**Hand-over note: pull-string paddle wheel boat kit**

I visited a craft-kit brand that sells online to parents and teachers. They want a small side-wheel boat that a child of six or over builds in one lesson, then runs in a tray of water by pulling a string. They expect 100,000 kits a year.

- It must cross a 1 m classroom tray on one pull of 300 mm at most. A small finger pulls with up to 6 N.
- Some child will yank the string at full stretch: allow 50 N. Wheels get held and flicked, so the drive must bear 2 N mm at their shaft.
- Children push pieces together by thumb, with up to 45 N. They have craft glue and no tools.
- Built size: within 210 x 200 x 80 mm. Mass: 40 g at most.
- It must carry 20 g of flags and figures, and a few grams stuck on one side must not lift a wheel out of the water.
- It is used in tap water and put away wet.
- It travels loose in a padded mailer, 200 x 160 x 30 mm inside. Their present returns are mostly cracked hulls and toys that arrive jammed.
- It needs a friendly face at the bow.
- EN 71-1 applies.
- A later kit will reuse the motor unit with an upright 1.2 mm shaft, standing over the wheel shaft at the motor's mid-width. The housing should already carry that shaft's top bearing. The later kit screws the unit down through two 2 mm holes, 46 mm apart.

Price aim: USD 0.70 ex works, bagged.

The maker is an ordinary toy factory: plastics presses, stamping, woodwork, wire forming, foam and card cutting, printing, sewing and electronics assembly. Local suppliers do plating, die casting, rubber and fasteners.

The designer's answer:

**What one pull has to do**

The tray is 1 m long and the pull is 300 mm at most, so the wheels need far more travel than the hand gives. The other cases are a 50 N yank at full stretch, 2 N mm at the wheel shaft, a 45 N thumb push and 59 g afloat. The mailer rules out any tall or long piece.

**Choices that set the layout**

| Question | Option | Result |
|---|---|---|
| Hull | Moulded hull | Large tool, can crack in the post, leaves little to build |
| | One foam slab between the wheels, 195 x 60 | Floats, but is about 15 times weaker in roll than four outlying discs, and leaves little to build |
| | **Stick frame on four foam discs** | Packs flat, cheap, steady |
| Energy store | Flywheel | The string still needs a return spring, so it only adds a piece |
| | **Spiral spring** | Drives the boat and rewinds the string |
| Gearing | Wheels on the drum's shaft | A 300 mm pull gives 7 turns of the drum x 162 mm at mid-blade = 1.1 m: too short once the blades slip |
| | **Two meshes, 8.1 to 1** | 49 turns, 7.9 m of blade travel |
| Freeing the wheels in the pull | Fixed train | The pull spins the wheels 49 turns backwards |
| | Pawl clutch | Works, but adds pieces |
| | **Idler that floats in slots** | No added piece |

The price aim settles the last choice, and the hull too.

**A raft that stays level**

Two craft sticks, 140 x 10 x 2, lie across the boat. Two more lie side by side on top as the spine. A 58 x 8 disc sits under each cross-stick tip, which makes the raft 198 wide and 188 long.

The discs have 4 x 2,642 = 10,570 mm² of waterplane. At 39 g the boat draws 39,000 / 10,570 = 3.7 mm. Fully sunk, the discs carry 84 g, which leaves 45 g spare.

The axle stands 19.3 mm above the discs' undersides, so 15.6 mm above the water. The blades run from 15.5 to 36 mm radius, so the lowest one is covered to within 0.1 mm of its inner edge.

**Spring, drum and string**

The string lies three turns wide and two deep on a 12.4 core: 2π x 6.8 x 6 = 256 mm in six turns.

The spring is 3 x 0.15 strip with 660 mm working. Its rate is 190,000 x 3 x 0.15³ / (12 x 660) = 0.24 N mm per radian. One turn of preload gives 1.5 N mm at home, and the full pull gives about 11. The finger feels 11 / 6.5 = 1.7 N. Bending stress is 6 x 11 / (3 x 0.15²) = 980 MPa against 1,400 proof. The innermost coil sees more, an estimated 1,200.

At home the knob sits in a cup in the rear wall and holds the preload.

**The idler as clutch**

The 48-tooth main gear drives a 10-tooth pinion on the idler. The idler's 22-tooth wheel drives 13 teeth on the axle. The idler's ends lie in slots that follow the main gear's rim for 2.5 mm.

A pull moves the underside of the main gear forward. That rolls the idler down until its wheel is 0.9 mm clear of the axle's pinion. On release the gear rolls it up into mesh. The two gears that meet have teeth bevelled on the idle flank, so they slide in and don't butt.

Two meshes give the axle the drum's sense of rotation. The lower blades move aft and the boat goes face first.

At the rated 2 N mm, the idler carries 2 x 22 / 13 = 3.4 N mm, or 1.7 N at its 2 mm pitch radius. Taken at the tip, 0.9 mm above a root 0.59 thick and 1.8 wide, that is 6 x 1.7 x 0.9 / (1.8 x 0.59²) = 15 MPa at most, light work for acetal.

**Holding wheels without tools**

Each hub grips the 2 mm axle on a land only 1.2 long, meant for a thumb to seat. With the loosest bore the fit is 0.045 tight, about 15 MPa in PP. Grip is 15 x 7.5 mm² x 0.2 x 1 mm = 23 N mm. The axle ends flush with the hubs, so no steel end sticks out.

**Pieces and how they are made**

At 100,000 a year, moulds pay for every shaped plastic piece. Flat foam needs only a knife.

| Piece | Material | Process | What it asks of the shape |
|---|---|---|---|
| 4 sticks | birch | bought | none |
| 4 floats, eye block | EVA foam | die cut | flat, one thickness |
| Cradle | ABS | moulded | open pocket, draft |
| Case, cover | ABS | moulded, heat-staked | features along the axle; one slide for the string's exit, a side pin for the lug's hole |
| Drum gear | acetal | moulded | two slides for the groove |
| Idler, axle pinion | acetal | moulded | stepped along the axis |
| Spring | 301 spring strip | coiled and hooked | constant section |
| Axle | C10C steel, zinc plated | cut, pointed, knurled | round wire |
| 2 paddle wheels | PP | moulded | parted at the blades' middle |
| Knob | PP | moulded | hollow cone |
| String, 2 wobbly eyes | polyester, PVC | bought | none |

Stainless strip suits a toy that is put away wet. There is no electric wiring, and the only cable is the 0.6 mm string.

**For the later kit**

A lug on the cover has a 1.4 hole for the upright shaft. The cradle's ears have 2 mm holes at 46 mm. This boat leaves all three empty.

**Building it**

The factory builds the motor:
1. Press the pinion on the axle.
2. Knot and wind the string, with one turn to spare, and fit the spring to the drum.
3. Lay drum, axle and idler on the cover.
4. Draw off the spare turn for preload, lower the case over the taut string and stake five pegs.

The child glues the raft and cradle, presses on the wheels with the axle's other end supported, glues the motor into the cradle and adds the face. The staked motor is replaced whole; the wheels can be replaced singly.

**Check against the brief**

Two needs are missed, the later kit's and EN 71-1's, and they hold up release of the moulds for the case and cover. So does the peg's head under the 45 N push, and the hubs' fit holds up the wheel's mould.

- Size: met, 198 x 188 x 72 mm of 210 x 200 x 80.
- Mass: not shown, an estimated 39 g of the 40 allowed, with foam of 0.15 g/cm³. At 0.2 the boat would weigh 43 g, so the foam is ordered at 0.15 at most. That leaves 1 g for glue, so the first boats must be weighed, and the cradle's walls thinned if they are over.
- Mailer: met for size. The motor is the tallest piece at 28 mm of 30, and the sticks are the longest at 140 of 200. Arriving whole and unjammed isn't shown: packed kits must be dropped and pressed.
- String travel: met, 256 mm of 300. Pull: met, 1.7 N of 6 before friction.
- Crossing 1 m: to be tested. The last turns have only 1.5 / 8.1 = 0.19 N mm at the axle, before friction; if they stall, the spring needs more preload.
- 2 N mm at the shaft: met by calculation, with 15 MPa in teeth that yield near 60, and 23 N mm of grip, of which the PP may lose nine tenths.
- 50 N yank: to be tested. The drum's weaker journal sees about 19 MPa; the string, its knots and the glue are unproven.
- 45 N push: not shown. The tightest hub, 0.115 tight, needs 15 x 0.115 / 0.045 x 7.5 x 0.2 = 58 N if the PP stays elastic, so its land must shorten or its bore open. If a child holds the case instead of the axle's end, the peg nearest the axle could take the whole push. At the other pegs' 1.2 mm it would see 45 / 1.13 = 40 MPa, about the yield of ABS, so it is 1.6 mm thick and sees 45 / 2.01 = 22 MPa. Its staked head is weaker: 45 / (π x 1.6 x 0.35) = 26 MPa in shear, over the 23 or so that ABS bears, so it must be deepened.
- 20 g load: met near the middle, with 25 g of lift left. All of it at the bow puts 20 + 20 = 40 g on two floats, for a boat at its 40 g limit. Two discs of 50 mm would carry only 31 g; at 58 mm they carry 2 x 2,642 x 8 = 42 g. That isn't shown to be enough, as it takes the weight as centred and the floats as level: the trim must be worked out and tried in water, and the bow floats thickened if they go under. Load on one side: met; 5 g at a float's outer edge, 99 mm off centre, heels the raft by 0.5 degrees and lifts a wheel 0.4 mm.
- Wet use: to be tested. The gears are open to splashes, and the axle is only zinc plated; if it rusts, it must be stainless. Craft glue can soften, so the kit must name a waterproof one.
- EN 71-1: missed while the motor is loose, and otherwise to be tested. With walls no higher than the bearings need, the gear would stand 5 mm and the coil 7 mm out of an open top, within reach of fingers. So the side walls of case and cover rise past both, and the case roofs them over. Once the motor sits in the cradle, the gaps left are under 4 mm, too narrow for a finger. Until then its underside is open, 9.9 mm wide between the walls, so the building instructions must tell the child not to pull the string before the motor is glued in. That alone doesn't guard a finger: the case needs bars or a floor there, which aren't in the model yet.
- Later kit: missed. The bearing and the screw holes are there, but the string runs through the place where the upright shaft would stand. Its exit in the case must move sideways to lead it past, which the model doesn't have yet; how far, and how much the string may slant at the drum, has to be worked out.
- One lesson: to be timed with six-year-olds, drying included. Face: met, two eyes on a block at the bow.
- Price: not costed, which must be done against the USD 0.70 before release. The clutch without added pieces, die-cut foam and catalogue sticks serve it.

Three trade-offs remain. The blades hang 16.7 mm below the floats, so the boat can't stand level on a table and needs about 23 mm of water when loaded, a depth to be agreed with the buyer. The idler relies on its weight to drop when the string is home. The fine teeth overlap little, with contact ratios of about 1.2 and 1.1 when the bearings' play is taken up.

design.py (build123d, millimetres) builds the pieces and their assembly, and ends with product, the parts list, where each made piece names the folder of its shop programs. Its other words: bodies: what moves as one, the first standing still; joins: how the copies of a body hold; joints: a tree, each at 0 in the pose drawn; flexible: thin and springy; stops: copies that meet at the end of a range; couples: gears, screws, belts and cables; springs: their two ends; cables: drawn only; order: each copy with the way it comes from, and how far; show: about six seconds of the product at work; set: formed after fitting; comes_out: pulls right out; slack: loose by nature, but captive; in_place: wound, tied or threaded where it sits; yearly: how many are made in a year; spec: the ratings, loads, sizes and flows of such a product; balances: it walks, flies, swims or balances; tolerances: datums, sizes and fits that matter, by piece.

FILE: design.py
"""Pull-string paddle wheel boat. x points to port, y to the stern, z up; the lowest blade tip is at z = 0."""
from math import acos, asin, atan2, cos, degrees, hypot, pi, radians, sin, sqrt, tan

from build123d import *


DRAFT, CORNER_R, EDGE_R, LEAD_IN = 0.6, 0.5, 0.4, 0.3
PLAY, END_PLAY = 0.2, 0.15  # running fits in the moulded walls: on the diameter, and at each shoulder
BORE_TOLERANCE = 0.035  # each way, on the moulded bores that grip the axle

# Raft
STICK_L, STICK_W, STICK_T = 140, 10, 2
FLOAT_D, FLOAT_T = 58, 8  # two of them carry the bow with all the load on it
CROSS_Y = (STICK_L - STICK_W) / 2  # the cross sticks lie flush with the ends of the spine

# Face, with the trade's 20 mm wobbly eyes
BLOCK_W, BLOCK_H, BLOCK_T, BLOCK_FRONT = 34, 14, 7, -68
EYE_D, EYE_PITCH, EYE_BACK_T = 20, 21, 0.5
DOME_D, DOME_WALL_H, DOME_H, DOME_T, DOME_R, DOME_DRAFT = 18.6, 2.8, 4.8, 0.3, 1.2, 5
PUPIL_D, PUPIL_T = 12, 0.5

# Paddle wheel
WHEEL_D, BLADES = 72, 8
BLADE_L, BLADE_W, BLADE_T = 20.5, 10, 1.15
RIB_W, RIB_PROUD = 0.5, 0.12
BEAD_D, NICK_L, NICK_DEEP = 1.4, 1.2, 0.5
SPOKE_W, SPOKE_T = 2.8, 1.25
RING_OD, RING_ID = 20.5, 18
HUB_D, HUB_L = 4.4, 4.4
PAD_D, PAD_R, PAD_W = 1.9, 8.3, 2.2  # an ejector pad on each spoke, inside the ring
GRIP_BORE, GRIP_L, PILOT_BORE = 1.92, 1.2, 2.05  # the hub grips on a short land, so that a thumb seats it
WHEEL_LEAN = {1: 19, -1: 0}

AXLE_D, AXLE_L = 2, 80
BANDS, FLUTES, FLUTE_W = [(-15.5, -9), (10.5, 22.5)], 16, 0.1
SEAT_KNURL_D, SEAT_KNURL_Z, SEAT_KNURL_L = 2.3, 0.5, 4  # the coarse knurl that holds the pinion, over its crests
WHEEL_X = (AXLE_L - HUB_L) / 2

# The motor's pieces are drawn about the drum's axis: X aft, Y up, Z to port.
# Gear train: the axle turns 48 / 10 x 22 / 13 = 8.1 times for each turn of the drum
MODULE, PRESSURE_ANGLE, BACKLASH, ROOT_CLEARANCE = 0.4, 20, 0.08, 0.12
MAIN_TEETH, MAIN_TIP = 48, 20
IDLER_PINION_TEETH, IDLER_WHEEL_TEETH, AXLE_TEETH = 10, 22, 13
IDLER_PINION_TIP, IDLER_WHEEL_TIP, AXLE_TIP = 5, 9.7, 6  # long teeth: contact ratios of 1.2 and 1.1 with the bearings' play all taken up
SHIFT = 0.2  # profile shift of the idler's pinion, taken off the main gear
POINT = 0.35  # the teeth that slide into mesh are bevelled to a point on their idle flank, so that they can't butt
STEP_UP = MAIN_TEETH / IDLER_PINION_TEETH * IDLER_WHEEL_TEETH / AXLE_TEETH
CENTRES_1 = MODULE * (MAIN_TEETH + IDLER_PINION_TEETH) / 2
CENTRES_2 = MODULE * (IDLER_WHEEL_TEETH + AXLE_TEETH) / 2
IDLER_ANGLE, AXLE_ANGLE = -46, -15
SLOT_SWING = 2 * 360 / (MAIN_TEETH + IDLER_PINION_TEETH)  # the idler rolls by two teeth from end to end


def polar(radius, angle):
    return Vector(radius * cos(radians(angle)), radius * sin(radians(angle)))


# The idler floats in two slots. A pull rolls it down, clear of the axle's pinion; the spring rolls it up into mesh.
IDLER_IN = polar(CENTRES_1, IDLER_ANGLE)
IDLER_OUT = polar(CENTRES_1, IDLER_ANGLE - SLOT_SWING)
SLOT = IDLER_IN - IDLER_OUT
AXLE_AT = IDLER_IN + polar(CENTRES_2, AXLE_ANGLE)

# Case and cover
CASE_FRONT, CASE_REAR, CASE_BOTTOM = -13.3, 20.7, -14.4
NOSE_TOP, TAIL_TOP = -4.7, 1.3
HOOD_AT, HOOD_W, HOOD_H, HOOD_R = (0.4, -0.25), 24.6, 27.5, 8.5  # both side walls rise past the gear and the coil
HOOD_T, HOOD_GAP = 1.2, 1  # the case's roof over them, which stops short of the bridge and of the lug
HEEL_X, HEEL_Y = 19.8, -7.4  # the step under the rear wall
CASE_HALF, PORT_WALL, COVER_T = 6.5, 1.9, 1.2
PORT_IN, COVER_IN = CASE_HALF - PORT_WALL, COVER_T - CASE_HALF
PORT_SHOULDER, COVER_SHOULDER = PORT_IN - END_PLAY, COVER_IN + END_PLAY
FRONT_WALL, BRIDGE_L, BRIDGE_H, WINDOW_END = 1.6, 3.3, 3, -1.6
REAR_WALL, REAR_COVE, SKIRT_T = 2.3, 1.5, 1.8
PINION_WINDOW_Z, PINION_WINDOW_W, PINION_WINDOW_H = 1.6, 2.8, 5.6
EXIT_Y, EXIT_D, RECESS_W, RECESS_DEEP = -2.6, 1.4, 6, 0.5
LIP_R, SEAT_DEEP = 0.6, 0.9  # the string runs in over a round lip, and the knob's nose rests in a cup
SLOT_PLAY = 0.1  # the exit is open toward the cover, for a string that has its knob on, and a tongue of the cover shuts it
POST_AT, POST_D, POST_H = Vector(-8.6, -10.8), 2.1, 5  # the spring's outer anchor, on the cover
GUARD_AT, GUARD_R, GUARD_T, GUARD_H = Vector(0.2, 1.3), 10, 1.1, 3.2  # a wall on the cover that keeps the coil off the idler
GUARD_FROM, GUARD_SPAN = -100, 70
RIB_H, RIB_LAP = 3, 5  # the rib runs off the guard so many degrees before its end
BOSS_D, BOSS_H = 3.6, 0.8  # the axle's thrust boss on the cover, which the pinion's gate passes outside
PILLAR_AT, PILLAR_D, BRIDGE_PEG = (-5.2, -11.3), 2.8, (-11.7, -6.2)
PEG_D, PEG_PLAY, DIMPLE_D, DIMPLE_DEEP = 1.2, 0.1, 1.1, 0.5
PEG_PROUD, PEG_SPREAD = 0.1, 0.7  # a hot point spreads each peg into a countersink of the cover
HEEL_PEG, HEEL_PEG_D, HEEL_PILLAR_D = (18.35, -12.95), 1.6, 2.5  # holds the cover beside the axle, against a wheel that is pressed on
PEGS = {BRIDGE_PEG: PEG_D, PILLAR_AT: PEG_D, HEEL_PEG: HEEL_PEG_D, (19.2, -0.3): PEG_D, (19.2, -5.8): PEG_D}
LUG_W, LUG_TOP, LUG_T, LUG_HOLE_D, RISER_T = 5.2, 4.3, 1.3, 1.4, 0.8

# Drum gear
FLANGE_D, FLANGE_Z, FLANGE_T = 19.6, -1.8, 1
GROOVE_W, GROOVE_FLARE, GEAR_W = 1.8, 2, 1.8
GROOVE_Z = FLANGE_Z + FLANGE_T + GROOVE_W / 2
GEAR_Z = GROOVE_Z + GROOVE_W / 2
CORE_D, HOLLOW_D, DISH_D, DISH_DEEP = 12.4, 10.2, 16, 0.8
ARBOR_D, PORT_JOURNAL_D, COVER_JOURNAL_D = 4.4, 3.2, 2.6
SQUARE, SQUARE_R, SQUARE_L, COVER_STUB_L = 2.6, 0.6, 3.1, 1
SLIT_W, SLIT_MOUTH = 0.6, 1.1  # takes the spring's inner end
PORT_HUB_D, WEB_T = 4.4, 1
WEB_RIBS, WEB_RIB_T, WEB_RIB_ANGLE = 3, 0.8, 30  # they back the spring's inner coils
EYELET_R, EYELET_W, EYELET_SPAN = 4, 1.1, 35  # the curved slot in the web, on which the string's knot bears
MARK_D, MARK_R = 1.5, 4.8  # ejector marks in the dish
CORD_HOLE_D = 1

# Idler and axle pinion
IDLER_STUB_D, IDLER_STUB_L, IDLER_PIVOT_D = 1.9, 2, 1.4
IDLER_SHAFT_D, IDLER_COLLAR_D, IDLER_WHEEL_W = 2, 3.2, 1.1
IDLER_PINION_Z, IDLER_WHEEL_Z = GEAR_Z - 0.4, GEAR_Z + GEAR_W + 3 * END_PLAY
AXLE_PINION_Z, SLEEVE_D, SLEEVE_Z = 1.8, 5.6, COVER_SHOULDER + BOSS_H
SLIP_BORE, SEAT_BORE = 2.1, 2.2  # only the thick sleeve grips, by 0.1 on the knurl's crests

# Spiral spring, the only motor: 660 mm of extra-hard strip (1.4310 +C1700, 1400 MPa proof stress), 0.25 N mm a radian.
# It gives 1.5 N mm at home and 11 N mm with the string out, at 970 MPa (1200 in the innermost coil), two turns short of solid.
STRIP_W, SPRING_Z = 3, -3.5
STRIP_T = 0.15
COILS, COIL_PITCH, PRELOAD_TURNS = 17, 0.28, 1  # at home
BULGE_ANGLE, BULGE, STAND_OFF = 60, 1.6, 2.8  # the coils bulge up and aft, and the outermost stands off the pack and rests on the guard
TAB_L, TAB_BEND, HOOK_PLAY = 4.2, 0.7, 0.1
TAB_ANGLE = 90 + degrees(asin((SLIT_W - STRIP_T) / ARBOR_D))  # the tab bears on both edges of the slit
TAIL_L, TUCK_R, TUCK = 12.5, 12, 21  # the tail's tip is turned in toward the coil

# String and knob
CORD_D, KNOT_D = 0.6, 1.8
CORD_ROWS, CORD_LAYERS = 3, 2  # turns on the drum
KNOB_L, KNOB_NOSE_D, KNOB_D, KNOB_RIM, KNOB_DROOP = 10, 3.6, 8, 0.8, 25
KNOB_WALL, KNOB_FLOOR, KNOB_HOLE_D = 1, 3, 1
KNOB_AT = Vector(CASE_REAR - SEAT_DEEP + KNOB_NOSE_D / 2, EXIT_Y)  # the centre of its round nose
DRUM_R = (CORE_D + CORD_LAYERS * CORD_D) / 2
PULL = 2 * pi * DRUM_R * CORD_ROWS * CORD_LAYERS  # 256 mm, 6 turns of the drum

# Cradle
CRADLE_L, CRADLE_W, CRADLE_T = 53, 18.6, 2.2
RIM_L, RIM_H, POCKET_PLAY = 40, 6, 0.2
NOTCH_L, NOTCH_DEEP, NOTCH_Y = 4.8, 1.4, 1.4
EAR_HOLE_D, EAR_PITCH = 2, 46
EJECTOR_D, EJECTOR_DEEP, EJECTOR_PITCH = 3, 0.15, (11, 44)
FLOOR_T, SEAT_RIB_T, SEAT_RIB_PITCH = 2, 1.2, 28  # the case stands on two ribs, with its heel against a third

# Heights and places in the boat
DRUM_Y, DRUM_RISE = -9.5, 17.5  # the drum's axis, and its height over the spine
DRUM_Z = WHEEL_D / 2 - AXLE_AT.Y
DECK_Z = DRUM_Z - DRUM_RISE
KEEL_Z = DECK_Z - 2 * STICK_T - FLOAT_T
CRADLE_Y = DRUM_Y + (CASE_FRONT + CASE_REAR) / 2

LOW = (Align.CENTER, Align.CENTER, Align.MIN)
CORNER = (Align.MIN, Align.MIN)
SLOPE = tan(radians(DRAFT))


def make_stick():
    with BuildPart() as stick:
        with BuildSketch():
            SlotOverall(STICK_L, STICK_W)
        extrude(amount=STICK_T)
        fillet(stick.edges().filter_by(Plane.XY), EDGE_R)  # tumbled
    return stick.part


def make_float():
    with BuildPart() as disc:
        Cylinder(FLOAT_D / 2, FLOAT_T, align=LOW)
    return disc.part


def make_eye_block():
    with BuildPart() as block:
        with BuildSketch():
            RectangleRounded(BLOCK_W, BLOCK_H, CORNER_R)
        extrude(amount=BLOCK_T)
    return block.part


def make_eye_back():
    with BuildPart() as back:
        Cylinder(EYE_D / 2, EYE_BACK_T, align=LOW)
    return back.part


def make_pupil():
    with BuildPart() as pupil:
        Cylinder(PUPIL_D / 2, PUPIL_T, align=LOW)
    return pupil.part


def blister_profile(inset):
    """Half of the eye's blister, filled, less inset all round."""
    radius, wall_h, crown = DOME_D / 2 - inset, DOME_WALL_H - inset, DOME_H - inset
    shoulder = (radius - wall_h * tan(radians(DOME_DRAFT)), wall_h)
    with BuildSketch(Plane.XZ) as profile:
        with BuildLine():
            Polyline((0, crown), (0, 0), (radius, 0), shoulder)
            TangentArc((0, crown), shoulder, tangent=(1, 0))
        make_face()
        fillet(profile.vertices().sort_by_distance(shoulder)[0], DOME_R - inset)
    return profile.sketch


def make_eye_dome():
    with BuildPart() as dome:
        Cylinder(EYE_D / 2, DOME_T, align=LOW)
        revolve(blister_profile(0), Axis.Z)
        revolve(blister_profile(DOME_T), Axis.Z, mode=Mode.SUBTRACT)
    return dome.part


def bore_profile(*steps):
    """Half of a bore through (diameter, z) steps that rise, with a lead-in at each end."""
    (first_d, z0), *middle, (last_d, z1) = steps
    wall = [(first_d + LEAD_IN, z0), (first_d, z0 + LEAD_IN), *middle, (last_d, z1 - LEAD_IN), (last_d + LEAD_IN, z1)]
    with BuildSketch(Plane.XZ) as profile:
        Polygon((0, z0), *[(d / 2, z) for d, z in wall], (0, z1), align=None)
    return profile.sketch


def paddle():
    """One spoke with its blade, along +X; thickest at the parting, z = 0."""
    tip = WHEEL_D / 2
    root, middle = tip - BLADE_L, tip - BLADE_L / 2
    with BuildPart() as arm:
        with BuildSketch():
            Rectangle(root + 1, SPOKE_T, align=(Align.MIN, Align.CENTER))
        extrude(amount=HUB_L / 2, both=True, taper=DRAFT)
        with BuildSketch(Plane.XZ):
            edge = [(HUB_D / 2 - CORNER_R, HUB_L / 2), (RING_ID / 2, SPOKE_W / 2), (root + 1, SPOKE_W / 2)]
            Polygon(*[(x, -z) for x, z in edge], *edge[::-1], align=None)
        extrude(amount=SPOKE_T, both=True, mode=Mode.INTERSECT)
        with Locations((PAD_R, 0)):
            Cylinder(PAD_D / 2, PAD_W)
        with BuildSketch():
            with Locations((middle, 0)):
                Rectangle(BLADE_L, BLADE_T)
        extrude(amount=BLADE_W / 2, both=True, taper=DRAFT)
        with Locations((middle, 0)):
            Box(BLADE_L, BLADE_T + 2 * RIB_PROUD, RIB_W)
        # a bead for the ejector pin at each end of the starboard half, and a nick beside it
        with Locations((middle, 0, -BLADE_W / 2)):
            with GridLocations(BLADE_L - BEAD_D - 2 * RIB_PROUD, 0, 2, 1):
                Cone(BEAD_D / 2 - BLADE_W / 2 * SLOPE, BEAD_D / 2, (BLADE_W - RIB_W) / 2, align=LOW)
            with GridLocations(BLADE_L - 2 * BEAD_D - NICK_L - 4 * RIB_PROUD, 0, 2, 1):
                Box(NICK_L, 2 * BLADE_T, 2 * NICK_DEEP, mode=Mode.SUBTRACT)
    return arm.part


def make_paddle_wheel():
    arm = paddle()
    with BuildPart() as wheel:
        with BuildSketch():
            Circle(HUB_D / 2)
        extrude(amount=HUB_L / 2, both=True, taper=DRAFT)
        with BuildSketch():
            Circle(RING_OD / 2)
            Circle(RING_ID / 2, mode=Mode.SUBTRACT)
        extrude(amount=SPOKE_W / 2, both=True)
        with PolarLocations(0, BLADES):
            add(arm)
        half = [(GRIP_BORE, GRIP_L / 2), (PILOT_BORE, GRIP_L / 2 + LEAD_IN), (PILOT_BORE, HUB_L / 2)]
        revolve(bore_profile(*[(d, -z) for d, z in half[::-1]], *half), Axis.Z, mode=Mode.SUBTRACT)
    return wheel.part


def axle_profile():
    """The axle's outline as (radius, z), from the starboard end."""
    r, crest, end = AXLE_D / 2, SEAT_KNURL_D / 2, AXLE_L / 2
    seat_end, rise = SEAT_KNURL_Z - SEAT_KNURL_L, crest - r
    return [(0, -end), (r - LEAD_IN, -end), (r, LEAD_IN - end), (r, seat_end - LEAD_IN), (crest, seat_end), (crest, SEAT_KNURL_Z), (r, SEAT_KNURL_Z + rise),
            (r, end - LEAD_IN), (r - LEAD_IN, end), (0, end)]


def make_axle():
    with BuildPart() as axle:
        with BuildSketch(Plane.XZ):
            Polygon(*axle_profile(), align=None)
        revolve(axis=Axis.Z)
        for start, end in BANDS:
            with BuildSketch(Plane.XY.offset(start)):
                with PolarLocations(AXLE_D / 2, FLUTES):
                    Rectangle(FLUTE_W, FLUTE_W, rotation=45)
            extrude(amount=end - start, mode=Mode.SUBTRACT)
    return axle.part


def side_outline():
    """The outline that the port wall and the cover share."""
    with BuildSketch() as side:
        Polygon((CASE_FRONT, CASE_BOTTOM), (HEEL_X, CASE_BOTTOM), (HEEL_X, HEEL_Y), (CASE_REAR, HEEL_Y), (CASE_REAR, TAIL_TOP),
                (0, TAIL_TOP), (0, NOSE_TOP), (CASE_FRONT, NOSE_TOP), align=None)
        fillet([v for v in side.vertices() if v.X in (CASE_FRONT, CASE_REAR) and v.Y > HEEL_Y], CORNER_R)
        with Locations(HOOD_AT):
            RectangleRounded(HOOD_W, HOOD_H, HOOD_R)
    return side.sketch


def bearing_holes(journal_d, pivot_d):
    """The drum's and the axle's holes and the idler's slot in a side wall."""
    with BuildSketch() as holes:
        Circle((journal_d + PLAY) / 2)
        with Locations(AXLE_AT):
            Circle((AXLE_D + PLAY) / 2)
        SlotCenterPoint((IDLER_IN + IDLER_OUT) / 2, IDLER_IN, pivot_d + PLAY)
    return holes.sketch


def rear_openings():
    """The string's exit and the window behind the axle's pinion, drawn just inside the heel."""
    with BuildSketch(Plane.YZ.offset(HEEL_PEG[0] - HEEL_PILLAR_D / 2 - PLAY)) as openings:
        with Locations((EXIT_Y, 0)):
            Circle(EXIT_D / 2)
        with Locations((CASE_BOTTOM, PINION_WINDOW_Z)):
            Rectangle(PINION_WINDOW_H, PINION_WINDOW_W, align=CORNER)
    return openings.sketch


def peg_profile(d, staked):
    """Half of one of the case's pegs, hanging from z = 0: with its flush, dimpled head, or plain as moulded."""
    r, head_r, length = d / 2, (d + PEG_SPREAD) / 2, COVER_T + PEG_PROUD
    head = [(r, head_r - r - COVER_T), (head_r, -COVER_T), (DIMPLE_D / 2, -COVER_T), (0, DIMPLE_DEEP - COVER_T)]
    plain = [(r, PEG_PROUD - length), (r - PEG_PROUD, -length), (0, -length)]
    with BuildSketch(Plane.XZ) as profile:
        Polygon((0, 0), (r, 0), *(head if staked else plain), align=None)
    return profile.sketch


def bridge_outline():
    """The bridge at the bow, of which the case and the cover each carry a part."""
    with BuildSketch() as bridge:
        with Locations((CASE_FRONT, NOSE_TOP - BRIDGE_H)):
            Rectangle(BRIDGE_L, BRIDGE_H, align=CORNER)
        fillet(bridge.vertices().sort_by_distance((CASE_FRONT, NOSE_TOP))[0], CORNER_R)
    return bridge.sketch


def roof():
    """The case's roof over the gear and the coil, from the bridge round to the cover's lug."""
    inner_face, reach = Plane.XY.offset(PORT_IN), COVER_IN - PORT_IN
    with BuildPart() as hood:
        with BuildSketch(inner_face):
            with Locations(HOOD_AT):
                RectangleRounded(HOOD_W, HOOD_H, HOOD_R)
        extrude(amount=reach, taper=DRAFT)
        with BuildSketch(inner_face):
            with Locations(HOOD_AT):
                RectangleRounded(HOOD_W - 2 * HOOD_T, HOOD_H - 2 * HOOD_T, HOOD_R - HOOD_T)
        extrude(amount=reach, taper=-DRAFT, mode=Mode.SUBTRACT)
        for corner in ((CASE_FRONT, NOSE_TOP + HOOD_GAP), (0, LUG_TOP + HOOD_GAP)):
            with BuildSketch(inner_face):
                with Locations(corner):
                    Rectangle(2 * HOOD_W, 2 * HOOD_H, align=(Align.MIN, Align.MAX))
            extrude(amount=reach, taper=-DRAFT, mode=Mode.SUBTRACT)
    return hood.part


def make_case(staked=True):
    hood = roof()
    pegs = [((*place, COVER_IN), revolve(peg_profile(d, staked), Axis.Z)) for place, d in PEGS.items()]
    depth, bridge_y, rear_in = PORT_IN - COVER_IN, NOSE_TOP - BRIDGE_H, CASE_REAR - REAR_WALL
    inner_face = Plane.XY.offset(PORT_IN)
    with BuildPart() as case:
        # port wall, with the bearings
        with BuildSketch(inner_face):
            add(side_outline())
            add(bearing_holes(PORT_JOURNAL_D, IDLER_STUB_D), mode=Mode.SUBTRACT)
        extrude(amount=PORT_WALL)
        fillet(case.faces().sort_by(Axis.Z)[-1].outer_wire().edges(), EDGE_R)
        chamfer([edge for mouth in case.faces().sort_by(Axis.Z)[0].inner_wires() for edge in mouth.edges()], LEAD_IN)
        # rear wall with its skirt
        with BuildSketch(inner_face):
            with Locations((rear_in, HEEL_Y)):
                Rectangle(REAR_WALL, TAIL_TOP - HEEL_Y, align=CORNER)
            with Locations((HEEL_X - SKIRT_T, CASE_BOTTOM)):
                Rectangle(SKIRT_T, HEEL_Y - CASE_BOTTOM + SKIRT_T, align=CORNER)
            add(side_outline(), mode=Mode.INTERSECT)
        extrude(amount=-depth, taper=DRAFT)
        # front wall and bridge, which stop short of the cover to leave a window at the spring's hook
        with BuildSketch(inner_face):
            add(bridge_outline())
            with Locations((CASE_FRONT, CASE_BOTTOM)):
                Rectangle(FRONT_WALL, bridge_y - CASE_BOTTOM + 1, align=CORNER)
        extrude(amount=WINDOW_END - PORT_IN, taper=DRAFT)
        add(hood)
        # cove between the port and rear walls
        with BuildSketch(Plane.XZ.offset(-HEEL_Y - SKIRT_T)):
            with Locations((rear_in - REAR_COVE, PORT_IN - REAR_COVE)):
                Rectangle(REAR_COVE + EDGE_R, REAR_COVE, align=CORNER)
                Circle(REAR_COVE + LEAD_IN / 2, mode=Mode.SUBTRACT)
        extrude(amount=HEEL_Y + SKIRT_T - TAIL_TOP + REAR_COVE * SLOPE)
        # pillars, and the pegs that hold the cover; the one at the bow passes through the cover's part of the bridge
        for place, d, height in ((PILLAR_AT, PILLAR_D, depth), (HEEL_PEG, HEEL_PILLAR_D, PINION_WINDOW_Z - COVER_IN)):
            with Locations((*place, COVER_IN)):
                Cone(d / 2, d / 2 + height * SLOPE, height, align=LOW)
        with Locations((*BRIDGE_PEG, COVER_IN)):
            Cylinder(PEG_D / 2, WINDOW_END - COVER_IN, align=LOW)
        for place, peg in pegs:
            with Locations(place):
                add(peg)
        # a channel with round lips leads the string into its exit
        with BuildSketch(Plane.XY.offset(EXIT_D)):
            with Locations((rear_in, EXIT_Y)):
                Rectangle(2 * LIP_R, EXIT_D - 0.1 + 2 * LIP_R)
            with Locations((rear_in + LIP_R, EXIT_Y)):
                with GridLocations(0, EXIT_D - 0.1 + 2 * LIP_R, 1, 2):
                    Circle(LIP_R, mode=Mode.SUBTRACT)
        extrude(amount=COVER_IN - EXIT_D, taper=-DRAFT, mode=Mode.SUBTRACT)
        # the slot by which the string is laid into its exit
        with BuildSketch():
            with Locations((CASE_REAR - REAR_WALL / 2, EXIT_Y)):
                Rectangle(2 * REAR_WALL, EXIT_D)
        extrude(amount=COVER_IN, taper=-DRAFT, mode=Mode.SUBTRACT)
        # openings in the rear wall, and the knob's seat in its recess
        extrude(rear_openings(), 2 * REAR_WALL, mode=Mode.SUBTRACT)
        with BuildSketch(Plane.YZ.offset(CASE_REAR)):
            with Locations((EXIT_Y, 0)):
                SlotOverall(RECESS_W, EXIT_D, rotation=90)
        extrude(amount=-RECESS_DEEP, mode=Mode.SUBTRACT)
        with Locations(KNOB_AT):
            Sphere(KNOB_NOSE_D / 2, mode=Mode.SUBTRACT)
    return case.part


def make_cover():
    inner_face = Plane.XY.offset(COVER_IN)
    with BuildPart() as cover:
        with BuildSketch(Plane.XY.offset(-CASE_HALF)):
            add(side_outline())
            with Locations((AXLE_AT.X, 0)):
                Rectangle(LUG_W, LUG_TOP, align=(Align.CENTER, Align.MIN))
            add(bearing_holes(COVER_JOURNAL_D, IDLER_PIVOT_D), mode=Mode.SUBTRACT)
        extrude(amount=COVER_T)
        fillet(cover.faces().sort_by(Axis.Z)[0].outer_wire().edges(), EDGE_R / 2)
        mouths = cover.faces().sort_by(Axis.Z)[-1].inner_wires().sort_by(Axis.X)
        chamfer([edge for mouth in mouths[:-1] for edge in mouth.edges()], LEAD_IN / 2)
        # thrust boss round the axle
        with BuildSketch(inner_face):
            with Locations(AXLE_AT):
                Circle(BOSS_D / 2)
                Circle((AXLE_D + PLAY) / 2, mode=Mode.SUBTRACT)
        extrude(amount=BOSS_H)
        chamfer(cover.faces().sort_by(Axis.Z)[-1].inner_wires()[0].edges(), LEAD_IN / 2)
        # guard between the spring and the idler, and the rib that carries it on to the rear wall
        with BuildSketch(inner_face):
            with BuildLine(mode=Mode.PRIVATE):
                arc = CenterArc(GUARD_AT, GUARD_R + GUARD_T / 2, GUARD_FROM, GUARD_SPAN)
            SlotArc(arc, GUARD_T)
        extrude(amount=GUARD_H, taper=DRAFT)
        with BuildSketch(inner_face):
            start = GUARD_AT + polar(GUARD_R + GUARD_T / 2, GUARD_FROM + GUARD_SPAN - RIB_LAP)
            with Locations(start):
                Rectangle(CASE_REAR - REAR_WALL - PLAY - start.X, GUARD_T, align=(Align.MIN, Align.CENTER))
        extrude(amount=RIB_H, taper=DRAFT)
        # its part of the bridge, and the spring's post
        with BuildSketch(inner_face):
            add(bridge_outline())
        extrude(amount=WINDOW_END - COVER_IN, taper=DRAFT)
        with Locations((POST_AT.X, POST_AT.Y, COVER_IN)):
            Cone(POST_D / 2, POST_D / 2 - POST_H * SLOPE, POST_H, align=LOW)
        chamfer(cover.faces().sort_by(Axis.Z)[-1].edges(), LEAD_IN)
        for (x, y), d in PEGS.items():
            with Locations(Plane((x, y, -CASE_HALF), z_dir=(0, 0, -1))):
                CounterSinkHole((d + PEG_PLAY) / 2, (d + PEG_SPREAD) / 2, counter_sink_angle=90)
        # tongue that shuts the string's slot, stepped back behind the knob
        with BuildSketch(inner_face):
            with Locations((CASE_REAR - REAR_WALL / 2, EXIT_Y)):
                Rectangle(REAR_WALL, EXIT_D - SLOT_PLAY)
        extrude(amount=-EXIT_D / 2 - COVER_IN, taper=DRAFT)
        with BuildSketch(Plane.XY.offset(-RECESS_W / 2)):
            with Locations((CASE_REAR, EXIT_Y)):
                Rectangle(2 * SEAT_DEEP, 2 * EXIT_D)
        extrude(amount=RECESS_W / 2, taper=-DRAFT, mode=Mode.SUBTRACT)
        fillet(cover.edges().filter_by(Axis.Y).filter_by_position(Axis.Z, -EXIT_D / 2 - SLOT_PLAY, -EXIT_D / 2 + SLOT_PLAY), EDGE_R)
        # lug over the string, on its riser; its hole is the bearing for a sister motor's upright shaft
        with BuildSketch(inner_face):
            with Locations((AXLE_AT.X, LUG_TOP)):
                Rectangle(LUG_W, LUG_T, align=(Align.CENTER, Align.MAX))
        extrude(amount=-COVER_IN + LUG_W / 2, taper=DRAFT)
        fillet(cover.faces().sort_by(Axis.Z)[-1].edges().filter_by(Axis.Y), LUG_W / 2 - EDGE_R)
        with BuildSketch(inner_face):
            with Locations((AXLE_AT.X, LUG_TOP)):
                Rectangle(LUG_W, LUG_TOP - EXIT_Y, align=(Align.CENTER, Align.MAX))
        extrude(amount=RISER_T, taper=DRAFT)
        with Locations(Plane((AXLE_AT.X, LUG_TOP, 0), z_dir=(0, 1, 0))):
            Hole(LUG_HOLE_D / 2, 2 * LUG_T)
    return cover.part


def gear_outline(teeth, tip_d, reach, shift=0, thinned=0, point=0):
    """The section of an involute spur gear, with one tooth on +X. reach: how near its axis the mate's tips come; point: the depth of the bevel on each tooth's left flank."""
    pitch_r, angle, step = MODULE * teeth / 2, radians(PRESSURE_ANGLE), 360 / teeth
    base_r, root_r, tip_r = pitch_r * cos(angle), reach - ROOT_CLEARANCE, tip_d / 2
    fillet_r = root_r + MODULE / 4  # where the round root meets the flanks
    thickness = MODULE * (pi / 2 + 2 * shift * tan(angle)) - thinned

    def half_angle(r):
        roll = acos(min(base_r / r, 1))
        return degrees(thickness / (2 * pitch_r) + tan(angle) - angle - tan(roll) + roll)

    foot_r, tops = max(base_r, fillet_r), {-1: tip_r, 1: tip_r - point}
    with BuildLine() as tooth:
        for side, top_r in tops.items():
            ThreePointArc([polar(r, side * half_angle(r)) for r in (foot_r, (foot_r + top_r) / 2, top_r)])
            if foot_r > fillet_r:
                Line([polar(r, side * half_angle(r)) for r in (fillet_r, foot_r)])
        Line([polar(top_r, side * half_angle(top_r)) for side, top_r in tops.items()])
        ThreePointArc(polar(fillet_r, half_angle(fillet_r)), polar(root_r, step / 2), polar(fillet_r, step - half_angle(fillet_r)))
    return Face(Wire([edge.rotate(Axis.Z, k * step) for k in range(teeth) for edge in tooth.edges()]))


def main_gear():
    return gear_outline(MAIN_TEETH, MAIN_TIP, CENTRES_1 - IDLER_PINION_TIP / 2, -SHIFT, BACKLASH)


def idler_pinion():
    return gear_outline(IDLER_PINION_TEETH, IDLER_PINION_TIP, CENTRES_1 - MAIN_TIP / 2, SHIFT)


def idler_wheel():
    return gear_outline(IDLER_WHEEL_TEETH, IDLER_WHEEL_TIP, CENTRES_2 - AXLE_TIP / 2, thinned=BACKLASH / 2, point=POINT)


def axle_gear():
    return gear_outline(AXLE_TEETH, AXLE_TIP, CENTRES_2 - IDLER_WHEEL_TIP / 2, thinned=BACKLASH / 2, point=POINT)


def groove_profile(out_to):
    """Half of the string's groove, which flares from the core out to that radius."""
    half = GROOVE_W / 2
    wide = half + (out_to - CORE_D / 2) * tan(radians(GROOVE_FLARE))
    with BuildSketch(Plane.XZ) as profile:
        with Locations((0, GROOVE_Z)):
            Polygon((CORE_D / 2, -half), (out_to, -wide), (out_to, wide), (CORE_D / 2, half), align=None)
    return profile.sketch


def make_drum_gear():
    gear_face, stub_end = GEAR_Z + GEAR_W, -CASE_HALF - COVER_STUB_L
    web_top = gear_face - DISH_DEEP
    web_under, hollow_r = web_top - WEB_T, HOLLOW_D / 2
    arbor_r, hub_r, port_r, cover_r = ARBOR_D / 2, PORT_HUB_D / 2, PORT_JOURNAL_D / 2, COVER_JOURNAL_D / 2
    with BuildPart() as drum:
        with Locations((0, 0, FLANGE_Z)):
            Cylinder(FLANGE_D / 2, FLANGE_T, align=LOW)
            Cylinder(CORE_D / 2, FLANGE_T + GROOVE_W, align=LOW)
        extrude(Pos(0, 0, GEAR_Z) * main_gear(), GEAR_W, dir=(0, 0, 1))
        revolve(groove_profile(FLANGE_D), Axis.Z, mode=Mode.SUBTRACT)
        # the gear's dish, and the hollow of the core behind its web
        with BuildSketch(Plane.XZ) as hollows:
            Polygon((0, web_top), (DISH_D / 2 - LEAD_IN, web_top), (DISH_D / 2, gear_face), (0, gear_face), align=None)
            Polygon((0, FLANGE_Z), (hollow_r + (web_under - FLANGE_Z) * SLOPE, FLANGE_Z), (hollow_r, web_under), (0, web_under), align=None)
            fillet([v for v in hollows.vertices() if v.X > 0 and FLANGE_Z + LEAD_IN < v.Y < gear_face - LEAD_IN], LEAD_IN)
        revolve(axis=Axis.Z, mode=Mode.SUBTRACT)
        with BuildSketch(Plane.XY.offset(FLANGE_Z)):
            with PolarLocations((hollow_r + arbor_r) / 2, WEB_RIBS, WEB_RIB_ANGLE):
                Rectangle(hollow_r - arbor_r + WEB_RIB_T, WEB_RIB_T)
        extrude(amount=web_under - FLANGE_Z, taper=-DRAFT)
        # shaft: starboard journal, spring arbor, hub, port journal and square end, by which a key can hold or wind it
        with BuildSketch(Plane.XZ):
            Polygon((0, stub_end), (cover_r - LEAD_IN, stub_end), (cover_r, stub_end + LEAD_IN), (cover_r, COVER_SHOULDER), (arbor_r - LEAD_IN, COVER_SHOULDER),
                    (arbor_r - (FLANGE_Z - COVER_SHOULDER) * SLOPE, COVER_SHOULDER + LEAD_IN), (arbor_r, FLANGE_Z), (arbor_r + (web_under - FLANGE_Z) * SLOPE, web_under),
                    (hub_r + (PORT_SHOULDER - web_top) * SLOPE, web_top), (hub_r, PORT_SHOULDER), (port_r, PORT_SHOULDER), (port_r, CASE_HALF), (0, CASE_HALF), align=None)
        revolve(axis=Axis.Z)
        with BuildSketch(Plane.XY.offset(CASE_HALF + SQUARE_L)):
            RectangleRounded(SQUARE - 2 * SQUARE_L * SLOPE, SQUARE - 2 * SQUARE_L * SLOPE, SQUARE_R)
        extrude(amount=-SQUARE_L, taper=-DRAFT)
        # the slit, with a flared mouth, lies in line with the string's hole, so that a tug at the string's end bends the arbor's halves edgewise
        with BuildSketch(Plane.XZ):
            side = [(SLIT_MOUTH / 2, stub_end), (SLIT_W / 2 + (FLANGE_Z + CASE_HALF) * SLOPE, -CASE_HALF), (SLIT_W / 2, FLANGE_Z)]
            Polygon(*side, *[(-x, z) for x, z in side[::-1]], align=None)
        extrude(amount=ARBOR_D, both=True, mode=Mode.SUBTRACT)
        # the string's way through the core and the web
        with Locations(Plane((0, CORE_D / 2, GROOVE_Z), z_dir=(0, 1, 0))):
            Hole(CORD_HOLE_D / 2, CORE_D - HOLLOW_D)
        with BuildSketch(Plane.XY.offset(web_under)):
            with BuildLine(mode=Mode.PRIVATE):
                arc = CenterArc((0, 0), EYELET_R, 90 - EYELET_SPAN, EYELET_SPAN)
            SlotArc(arc, EYELET_W)
        extrude(amount=WEB_T, mode=Mode.SUBTRACT)
        with Locations((0, 0, web_top)):
            with PolarLocations(MARK_R, WEB_RIBS, WEB_RIB_ANGLE):
                Cylinder(MARK_D / 2, 2 * EJECTOR_DEEP, mode=Mode.SUBTRACT)
    return drum.part


def make_idler():
    end, pivot_r, shaft_r, stub_r = CASE_HALF + IDLER_STUB_L, IDLER_PIVOT_D / 2, IDLER_SHAFT_D / 2, IDLER_STUB_D / 2
    with BuildPart() as idler:
        with BuildSketch(Plane.XZ):
            Polygon((0, -CASE_HALF), (pivot_r - LEAD_IN / 2, -CASE_HALF), (pivot_r, -CASE_HALF + LEAD_IN), (pivot_r, COVER_SHOULDER),
                    (shaft_r, COVER_SHOULDER), (shaft_r + (IDLER_PINION_Z - COVER_SHOULDER) * SLOPE, IDLER_PINION_Z),
                    (shaft_r, IDLER_WHEEL_Z), (IDLER_COLLAR_D / 2, IDLER_WHEEL_Z), (IDLER_COLLAR_D / 2, PORT_SHOULDER), (stub_r, PORT_SHOULDER),
                    (stub_r, CASE_HALF), (stub_r - IDLER_STUB_L * SLOPE, end - LEAD_IN), (stub_r - LEAD_IN, end), (0, end), align=None)
        revolve(axis=Axis.Z)
        extrude(Pos(0, 0, IDLER_PINION_Z) * idler_pinion(), IDLER_WHEEL_Z - IDLER_PINION_Z, dir=(0, 0, 1))
        extrude(Pos(0, 0, IDLER_WHEEL_Z) * idler_wheel(), IDLER_WHEEL_W, dir=(0, 0, 1))
    return idler.part


def make_axle_pinion():
    """Its sleeve reaches the cover's boss, so that it locates the axle between the walls. The step in its bore stops on the end of the knurl."""
    sleeve_l, step = AXLE_PINION_Z - SLEEVE_Z, (SEAT_KNURL_D - SLIP_BORE) / 2
    with BuildPart() as pinion:
        extrude(Pos(0, 0, AXLE_PINION_Z) * axle_gear(), PORT_SHOULDER - AXLE_PINION_Z, dir=(0, 0, 1))
        with Locations((0, 0, SLEEVE_Z)):
            Cone(SLEEVE_D / 2 - sleeve_l * SLOPE, SLEEVE_D / 2, sleeve_l, align=LOW)
        revolve(bore_profile((SEAT_BORE, SLEEVE_Z), (SEAT_BORE, SEAT_KNURL_Z + (SEAT_KNURL_D - SEAT_BORE) / 2), (SLIP_BORE, SEAT_KNURL_Z + step),
                             (SLIP_BORE, PORT_SHOULDER)), Axis.Z, mode=Mode.SUBTRACT)
    return pinion.part


def spring_path():
    """The strip's centre line from its inner tip: start, heading and moves. A move is a length, or (radius, angle to the left)."""
    # the tab's bend runs into a first coil about the arbor
    tab_out = TAB_L - ARBOR_D / 2
    eye_r, lean = hypot(tab_out, TAB_BEND) + TAB_BEND, degrees(atan2(TAB_BEND, tab_out))
    # how far out the coils cross the line of the bulge, on its close and its wide side in turn
    crossings = [eye_r + reach for k in range(COILS + 1) for reach in (k * COIL_PITCH, (k + 0.5) * COIL_PITCH + BULGE)][:-1]
    crossings[-2] += STAND_OFF
    *radii, outer_r = [(a + b) / 2 for a, b in zip(crossings, crossings[1:])]
    moves = [TAB_L, (TAB_BEND, 90 + lean), (eye_r, BULGE_ANGLE + 180 - TAB_ANGLE - lean), *[(radius, 180) for radius in radii]]
    # the last coil comes down at the bow, turns under the post and ends in an upright tail
    hook_r = (POST_D + STRIP_T + HOOK_PLAY) / 2
    to_post = POST_AT - polar(crossings[-2] - outer_r, BULGE_ANGLE)
    run = sqrt(to_post.length ** 2 - (outer_r + hook_r) ** 2)
    down = degrees(atan2(to_post.Y, to_post.X) + atan2(outer_r + hook_r, run)) % 360
    moves += [(outer_r, down - BULGE_ANGLE - 90), run, (hook_r, 90 - down), TAIL_L, (TUCK_R, -TUCK)]
    return polar(-ARBOR_D / 2, TAB_ANGLE), polar(1, TAB_ANGLE), moves


def make_spiral_spring():
    start, heading, moves = spring_path()
    with BuildPart() as spring:
        with BuildLine():
            at, way, path = start, heading, []
            for move in moves:
                path += (JernArc(at, way, *move) if isinstance(move, tuple) else Line(at, at + way * move)).edges()
                at, way = path[-1] @ 1, path[-1] % 1
        with BuildSketch(Plane(start, x_dir=(0, 0, 1), z_dir=heading)):
            Rectangle(STRIP_W, STRIP_T)
        sweep(path=Wire(path))
    return spring.part


def make_string():
    """The part of the string that lies on the drum, with its knot in the gear's dish."""
    lay, lead_r = 0.9 * CORD_D, 0.8 * CORD_D / 2
    knot_z = GEAR_Z + GEAR_W - DISH_DEEP - GROOVE_Z + sqrt(KNOT_D ** 2 - EYELET_W ** 2) / 2
    with BuildPart() as string:
        with BuildSketch(Plane.XZ):
            with Locations((DRUM_R - (CORD_D - lay) / 2, 0)):
                with GridLocations(lay, lay, CORD_LAYERS, CORD_ROWS):
                    Circle(CORD_D / 2)
                Rectangle((CORD_LAYERS - 1) * lay, (CORD_ROWS - 1) * lay)
        revolve(axis=Axis.Z)
        with BuildLine():
            FilletPolyline((0, DRUM_R, 0), (0, EYELET_R, 0), (0, EYELET_R, knot_z), radius=CORD_D)
        with BuildSketch(Plane.ZX.offset(DRUM_R)):
            Circle(lead_r)
        sweep()
        with Locations((0, EYELET_R, knot_z)):
            Sphere(KNOT_D / 2)
    return string.part


def make_knot():
    with BuildPart() as knot:
        Sphere(KNOT_D / 2)
    return knot.part


def make_knob():
    """A hollow cone with a round nose about the origin; the string's knot bears on its floor."""
    nose_r, end_r, hole_r = KNOB_NOSE_D / 2, KNOB_D / 2, KNOB_HOLE_D / 2
    end, floor = KNOB_L - nose_r, KNOB_FLOOR - nose_r
    flare = degrees(atan2(end_r - nose_r, end))
    mouth, cheek = (hole_r, -sqrt(nose_r ** 2 - hole_r ** 2)), polar(nose_r, -flare)
    floor_r = nose_r + floor * tan(radians(flare)) - KNOB_WALL
    with BuildPart() as knob:
        with BuildSketch(Plane.XZ) as profile:
            with BuildLine():
                RadiusArc(mouth, cheek, -nose_r)
                Polyline(cheek, (end_r, end - KNOB_RIM), (end_r, end), (end_r - KNOB_WALL, end), (floor_r, floor), (hole_r, floor), mouth)
            make_face()
            fillet(profile.vertices().group_by(Axis.Y)[-1].sort_by(Axis.X)[-1], EDGE_R / 2)
        revolve(axis=Axis.Z)
    return knob.part


def make_cradle():
    pocket_l, pocket_w = CASE_REAR - CASE_FRONT + POCKET_PLAY, 2 * CASE_HALF + POCKET_PLAY
    with BuildPart() as cradle:
        with BuildSketch():
            RectangleRounded(CRADLE_W, CRADLE_L, CORNER_R)
        extrude(amount=RIM_H, taper=DRAFT)
        fillet(cradle.edges().group_by(Axis.Z)[-1], EDGE_R)
        # step down to an ear at each end
        with BuildSketch(Plane.YZ) as side:
            rim_top = RIM_L / 2 - (RIM_H - CRADLE_T) * SLOPE
            half = [(CRADLE_L, -1), (CRADLE_L, CRADLE_T), (RIM_L / 2, CRADLE_T), (rim_top, RIM_H)]
            Polygon(*half, *[(-y, z) for y, z in half[::-1]], align=None)
            fillet([v for v in side.vertices() if abs(v.X) < CRADLE_L], CORNER_R)
        extrude(amount=CRADLE_W, both=True, mode=Mode.INTERSECT)
        # pocket for the case, with its lead-in, two seat ribs and the heel's stop
        with BuildSketch(Plane.XY.offset(FLOOR_T)):
            Rectangle(pocket_w, pocket_l)
        extrude(amount=RIM_H, taper=-DRAFT, mode=Mode.SUBTRACT)
        fillet(cradle.edges().filter_by_position(Axis.Z, FLOOR_T, FLOOR_T), CORNER_R)
        chamfer(cradle.faces().sort_by(Axis.Z)[-1].inner_wires()[0].edges(), LEAD_IN)
        with BuildSketch(Plane.XY.offset(FLOOR_T)):
            with GridLocations(0, SEAT_RIB_PITCH, 1, 2):
                Rectangle(pocket_w + 1, SEAT_RIB_T)
        extrude(amount=DRUM_RISE + CASE_BOTTOM - FLOOR_T, taper=DRAFT)
        with BuildSketch(Plane.XY.offset(FLOOR_T)):
            with Locations((0, pocket_l / 2)):
                Rectangle(SEAT_RIB_T, 2 * (CASE_REAR - HEEL_X))
        extrude(amount=RIM_H - FLOOR_T - 2 * LEAD_IN, taper=DRAFT)
        # notches under the idler's slots
        with BuildSketch(Plane.XY.offset(RIM_H - NOTCH_DEEP)):
            with Locations((0, NOTCH_Y)):
                Rectangle(CRADLE_W, NOTCH_L)
        extrude(amount=NOTCH_DEEP, taper=-DRAFT, mode=Mode.SUBTRACT)
        # ears: a screw hole, which this kit leaves empty, between two ejector marks
        with Locations((0, 0, CRADLE_T)):
            with GridLocations(0, EAR_PITCH, 1, 2):
                Hole(EAR_HOLE_D / 2)
            with GridLocations(*EJECTOR_PITCH, 2, 2):
                Hole(EJECTOR_D / 2, EJECTOR_DEEP)
    return cradle.part


def in_boat(point, across=0):
    """Where a point of the motor's drawing plane lies in the boat."""
    return [across, DRUM_Y + point.X, DRUM_Z + point.Y]


def meshed(driver_turn, driver_teeth, teeth, direction):
    """The turn at which a gear's teeth fall between those of its driver, from which it lies in that direction."""
    return direction + 180 - 180 / teeth + (direction - driver_turn) * driver_teeth / teeth

MOTOR = Pos(0, DRUM_Y, DRUM_Z) * Plane.YZ.location
ON_AXLE = MOTOR * Pos(AXLE_AT)
ON_KNOB = MOTOR * Pos(KNOB_AT) * Rot(0, 0, -KNOB_DROOP) * Rot(0, 90, 0)
KNOT_AT = ON_KNOB * Pos(0, 0, KNOB_FLOOR - KNOB_NOSE_D / 2 + KNOT_D / 2 - 0.1)
FACE = Pos(0, BLOCK_FRONT, DECK_Z) * Rot(90, 0, 0)  # Z toward the bow, Y up
EYES = [FACE * Pos(side * EYE_PITCH / 2, EYE_D / 2) for side in (-1, 1)]
PUPIL_DROP = (DOME_D - PUPIL_D) / 2 - DOME_T - 0.1
IDLER_TURN = meshed(0, MAIN_TEETH, IDLER_PINION_TEETH, IDLER_ANGLE - SLOT_SWING)
AXLE_TURN = meshed(IDLER_TURN, IDLER_WHEEL_TEETH, AXLE_TEETH, AXLE_ANGLE)

if __name__ == "__main__":
    stick, foam_disc, wheel = make_stick(), make_float(), make_paddle_wheel()
    eye_back, pupil, dome = make_eye_back(), make_pupil(), make_eye_dome()
    assembly = Compound(children=[
        *[Pos(0, end * CROSS_Y, KEEL_Z + FLOAT_T) * stick for end in (-1, 1)],  # Stick
        *[Pos(side * STICK_W / 2, 0, DECK_Z - STICK_T) * Rot(0, 0, 90) * stick for side in (-1, 1)],  # Stick
        *[Pos(side * STICK_L / 2, end * CROSS_Y, KEEL_Z) * foam_disc for end in (-1, 1) for side in (-1, 1)],  # Float
        Pos(0, CRADLE_Y, DECK_Z) * make_cradle(),  # Cradle-1
        MOTOR * make_case(),  # Case-1
        MOTOR * make_cover(),  # Cover-1
        MOTOR * make_drum_gear(),  # Drum gear-1
        MOTOR * Pos(0, 0, SPRING_Z) * make_spiral_spring(),  # Spiral spring-1
        MOTOR * Pos(0, 0, GROOVE_Z) * make_string(),  # String-1
        ON_KNOB * make_knob(),  # Knob-1
        KNOT_AT * make_knot(),  # String knot-1
        MOTOR * Pos(IDLER_OUT) * Rot(0, 0, IDLER_TURN) * make_idler(),  # Idler-1
        ON_AXLE * Rot(0, 0, AXLE_TURN) * make_axle_pinion(),  # Axle pinion-1
        ON_AXLE * make_axle(),  # Axle-1
        *[ON_AXLE * Pos(0, 0, side * WHEEL_X) * Rot(0, 0, -lean) * wheel for side, lean in WHEEL_LEAN.items()],  # Paddle wheel
        FACE * Pos(0, BLOCK_H / 2, -BLOCK_T) * make_eye_block(),  # Eye block-1
        *[eye * eye_back for eye in EYES],  # Eye back
        *[eye * Pos(0, -PUPIL_DROP, EYE_BACK_T) * pupil for eye in EYES],  # Pupil
        *[eye * Pos(0, 0, EYE_BACK_T) * dome for eye in EYES],  # Eye dome
    ])

PORT, STARBOARD, AFT, AHEAD, UP, DOWN = [1, 0, 0], [-1, 0, 0], [0, 1, 0], [0, -1, 0], [0, 0, 1], [0, 0, -1]
CORD_LEAVES = 57  # the angle on the drum at which the string runs off toward its exit
CORD_FINISH = "#e6dcc8 fabric"
EYE = "self-adhesive wobbly eye 20 mm"
SHOWN_TURNS, SLOW_TURNS, COAST = 3.75, 0.4, 90
SHOWN_RUN = 360 * SHOWN_TURNS * STEP_UP

product = {
    "name": "Pull-string paddle wheel boat",
    "yearly": 100000,
    "pieces": {
        "Stick": {"bought": "birch craft stick 140 x 10 x 2", "material": "birch", "finish": "maple", "grams": 1.85},
        "Float": {"folder": "float", "material": "foam", "finish": "black foam"},  # closed-cell EVA
        "Cradle": {"folder": "cradle", "material": "ABS", "finish": "#f0e8c8 plastic"},
        "Case": {"folder": "case", "material": "ABS", "finish": "#aaa49a plastic", "set": True},
        "Cover": {"folder": "cover", "material": "ABS", "finish": "#aaa49a plastic"},
        "Drum gear": {"folder": "drum_gear", "material": "acetal (POM)", "finish": "#c4c2bc plastic"},
        "Idler": {"folder": "idler", "material": "acetal (POM)", "finish": "#d8cfbc plastic"},
        "Axle pinion": {"folder": "axle_pinion", "material": "acetal (POM)", "finish": "#1c6878 plastic"},
        "Spiral spring": {"folder": "spiral_spring", "material": "stainless spring steel 301", "finish": "blackened steel", "flexible": True},
        "String": {"bought": "braided polyester cord 0.6 mm", "material": "fabric", "finish": CORD_FINISH, "grams": 0.1},
        # the knot is the end of that same cord, not a second part
        "String knot": {"bought": "end knot of braided polyester cord 0.6 mm", "material": "fabric", "finish": CORD_FINISH, "grams": 0.01},
        "Knob": {"folder": "knob", "material": "PP", "finish": "black plastic"},
        "Axle": {"folder": "axle", "material": "cold-heading steel C10C", "finish": "zinc steel"},
        "Paddle wheel": {"folder": "paddle_wheel", "material": "PP", "finish": "#2a2cb4 plastic"},
        "Eye block": {"folder": "eye_block", "material": "foam", "finish": "#ee5232 foam"},
        "Eye back": {"bought": EYE, "material": "PVC", "finish": "white plastic", "grams": 0.2},
        "Pupil": {"bought": EYE, "material": "PVC", "finish": "black plastic", "grams": 0.08},
        "Eye dome": {"bought": EYE, "material": "PVC", "finish": "clear", "grams": 0.18},
    },
    "bodies": {
        "hull": ["Case-1"],
        "knob": ["Knob-1", "String knot-1"],
        "drum": ["Drum gear-1", "String-1"],
        "idler": ["Idler-1"],
        "paddles": ["Axle-1", "Axle pinion-1", "Paddle wheel-1", "Paddle wheel-2"],
        "pupil 1": ["Pupil-1"],
        "pupil 2": ["Pupil-2"],
    },
    "joins": [
        *[[f"Float-{k + 1}", f"Stick-{k // 2 + 1}", "glue"] for k in range(4)],
        *[[f"Stick-{spine}", other, "glue"] for spine in (3, 4) for other in ("Stick-1", "Stick-2", "Cradle-1", "Eye block-1")],
        *[[wall, "Cradle-1", "glue"] for wall in ("Case-1", "Cover-1")],
        ["Case-1", "Cover-1", "stake"],
        ["String-1", "Drum gear-1", "linked"],
        *[[hub, "Axle-1", "press"] for hub in ("Axle pinion-1", "Paddle wheel-1", "Paddle wheel-2")],
        *[[f"Eye back-{k}", "Eye block-1", "glue"] for k in (1, 2)],
    ],
    "joints": [
        # the knob neither slides in a guide nor comes off: it hangs on its string, goes where the hand takes it, and stops when the drum is bare
        {"name": "pull", "type": "slide", "on": "hull", "moves": "knob", "at": in_boat(KNOB_AT), "axis": AFT, "range": [0, PULL], "comes_out": True},
        {"name": "drum", "type": "hinge", "on": "hull", "moves": "drum", "at": in_boat(Vector()), "axis": STARBOARD, "range": [0, degrees(PULL / DRUM_R)]},
        # at rest and in a pull the idler lies at the foot of its slots; in the run it stands at their head
        {"name": "idler", "type": "turn-slide", "on": "hull", "moves": "idler", "at": in_boat(IDLER_OUT), "axis": [0, SLOT.X, SLOT.Y], "about": PORT,
         "range": [0, SLOT.length]},
        {"name": "paddles", "type": "hinge", "on": "hull", "moves": "paddles", "at": in_boat(AXLE_AT), "axis": PORT},
        # a pupil has no pivot: it lies loose in its dome and rolls round the rim
        *[{"name": f"pupil {k}", "type": "hinge", "on": "hull", "moves": f"pupil {k}", "at": eye.position, "axis": AFT, "slack": True}
          for k, eye in enumerate(EYES, 1)],
    ],
    "stops": [
        {"joint": "pull", "at": 0, "between": ["Knob-1", "Case-1"]},
        *[{"joint": "idler.slide", "at": end, "between": ["Idler-1", "Case-1"]} for end in (0, SLOT.length)],
    ],
    "couples": [
        {"follows": "drum", "drive": "pull", "ratio": degrees(1 / DRUM_R), "cable": True},
        {"follows": "idler.turn", "drive": "drum", "ratio": MAIN_TEETH / IDLER_PINION_TEETH, "between": ["Idler-1", "Drum gear-1"]},
        # The idler's wheel and the axle's pinion are the one-way clutch: in mesh at the head of the slots, 0.9 apart at their foot.
    ],
    "springs": [{"copy": "Spiral spring-1", "from": ["hull", in_boat(POST_AT, SPRING_Z)], "to": ["drum", in_boat(Vector(), SPRING_Z)]}],
    # No supply and nothing electric: the only cable is the string, from the drum through the rear wall to the knot in the knob.
    "cables": [{"d": CORD_D, "finish": CORD_FINISH, "through": [
        ["drum", in_boat(polar(DRUM_R + CORD_D / 2, CORD_LEAVES), GROOVE_Z), [0, *list(polar(1, CORD_LEAVES - 90))[:2]]],
        ["hull", in_boat(Vector(CASE_REAR - REAR_WALL, EXIT_Y + CORD_D / 2), GROOVE_Z), [0, *list(polar(1, -KNOB_DROOP / 2))[:2]]],
        ["knob", KNOT_AT.position, KNOT_AT.z_axis.direction]]}],
    "order": [
        {"put": ["Stick-1", "Stick-2"]},
        {"put": [f"Float-{k}" for k in range(1, 5)], "from": DOWN, "travel": 15},
        {"put": ["Stick-3"], "from": UP, "travel": 15},
        {"put": ["Stick-4"], "from": UP, "travel": 15},
        {"put": ["Cradle-1"], "from": UP, "travel": 15},
        {"group": "axle", "steps": [{"put": ["Axle-1"]}, {"put": ["Axle pinion-1"], "from": PORT, "travel": 50}]},
        {"group": "drum", "steps": [
            {"put": ["Drum gear-1"]},
            {"put": ["String-1"], "in_place": "wound"},  # cut to length, knotted at both ends, and wound on with one turn to spare
            {"put": ["Spiral spring-1"], "from": STARBOARD, "travel": 15}]},  # unwound, with nothing round it
        {"group": "knob", "steps": [{"put": ["Knob-1"]}, {"put": ["String knot-1"], "in_place": "tied"}]},
        {"group": "motor", "steps": [
            {"put": ["Cover-1"]},
            # with the tail held, five turns of the square end draw the coil in to 15 across, so that it drops inside the guard; let go, it rests on that
            {"put": ["@drum"], "from": PORT, "travel": 20},
            {"put": ["@axle"], "from": PORT, "travel": 50},
            {"put": ["Idler-1"], "from": PORT, "travel": 20},
            # drawing the spare turn off gives the preload; the case's open slot comes down over the taut string, and the knob is let go into its seat
            {"put": ["Case-1"], "from": PORT, "travel": 50},
            {"put": ["@knob"], "from": AFT, "travel": 15},
            # each wheel is pressed on against the axle's other end, so that the case takes no load
            {"put": ["Paddle wheel-1"], "from": PORT, "travel": 15},
            {"put": ["Paddle wheel-2"], "from": STARBOARD, "travel": 15}]},
        {"put": ["@motor"], "from": UP, "travel": 50},
        {"put": ["Eye block-1"], "from": UP, "travel": 20},
        *[{"put": [f"Eye back-{k}", f"Pupil-{k}", f"Eye dome-{k}"], "from": AHEAD, "travel": 15} for k in (1, 2)],
    ],
    "show": [
        {"move": {"pull": 2 * pi * DRUM_R * SHOWN_TURNS}, "seconds": 1},
        {"move": {"idler.slide": SLOT.length}, "seconds": 0.2},
        {"move": {"pull": 2 * pi * DRUM_R * SLOW_TURNS, "paddles": SHOWN_RUN - 360 * SLOW_TURNS * STEP_UP}, "seconds": 2.6, "steady": True},
        {"move": {"pull": 0, "paddles": SHOWN_RUN}, "seconds": 2, "steady": True},
        {"move": {"idler.slide": 0, "paddles": SHOWN_RUN + COAST}, "seconds": 0.4},
    ],
    "tolerances": {hub: {"features": [{"at": [0, 0, z], "d": bore, "size": [-BORE_TOLERANCE, BORE_TOLERANCE]}]}
                   for hub, bore, z in (("Paddle wheel", GRIP_BORE, 0), ("Axle pinion", SEAT_BORE, SEAT_KNURL_Z - SEAT_KNURL_L / 2))},
    "balances": True,  # it floats level; on a table it leans on the blades, which reach below the floats
    "spec": {
        "size": [198, 188, 75],
        "grams": 39,
        "work": [{"drive": "pull", "by": "finger", "out": "drum", "travel": degrees(PULL / DRUM_R), "newtons": 13}],
        "loads": [
            {"joint": "pull", "newtons": 6},
            # what the hubs and teeth must bear; the spring gives 1.4 to 0.2 N mm here, and the wheels slow until the water takes just that
            {"joint": "paddles", "newton_metres": 0.002},
            # a wheel that is pressed on while the case is held, which lasts a moment
            {"on": "Cover-1", "newtons": 45, "way": STARBOARD, "at": in_boat(AXLE_AT + Vector(0, (BOSS_D - LEAD_IN) / 2), COVER_IN + BOSS_H)},
            # a tug of 50 N with the string right out, which the drum's journals share between the two walls
            *[{"on": wall, "newtons": 25, "way": AFT, "at": in_boat(Vector(journal_d / 2, 0), across)}
              for wall, journal_d, across in (("Case-1", PORT_JOURNAL_D, PORT_IN + PORT_WALL / 2), ("Cover-1", COVER_JOURNAL_D, COVER_IN - COVER_T / 2))],
        ],
    },
}
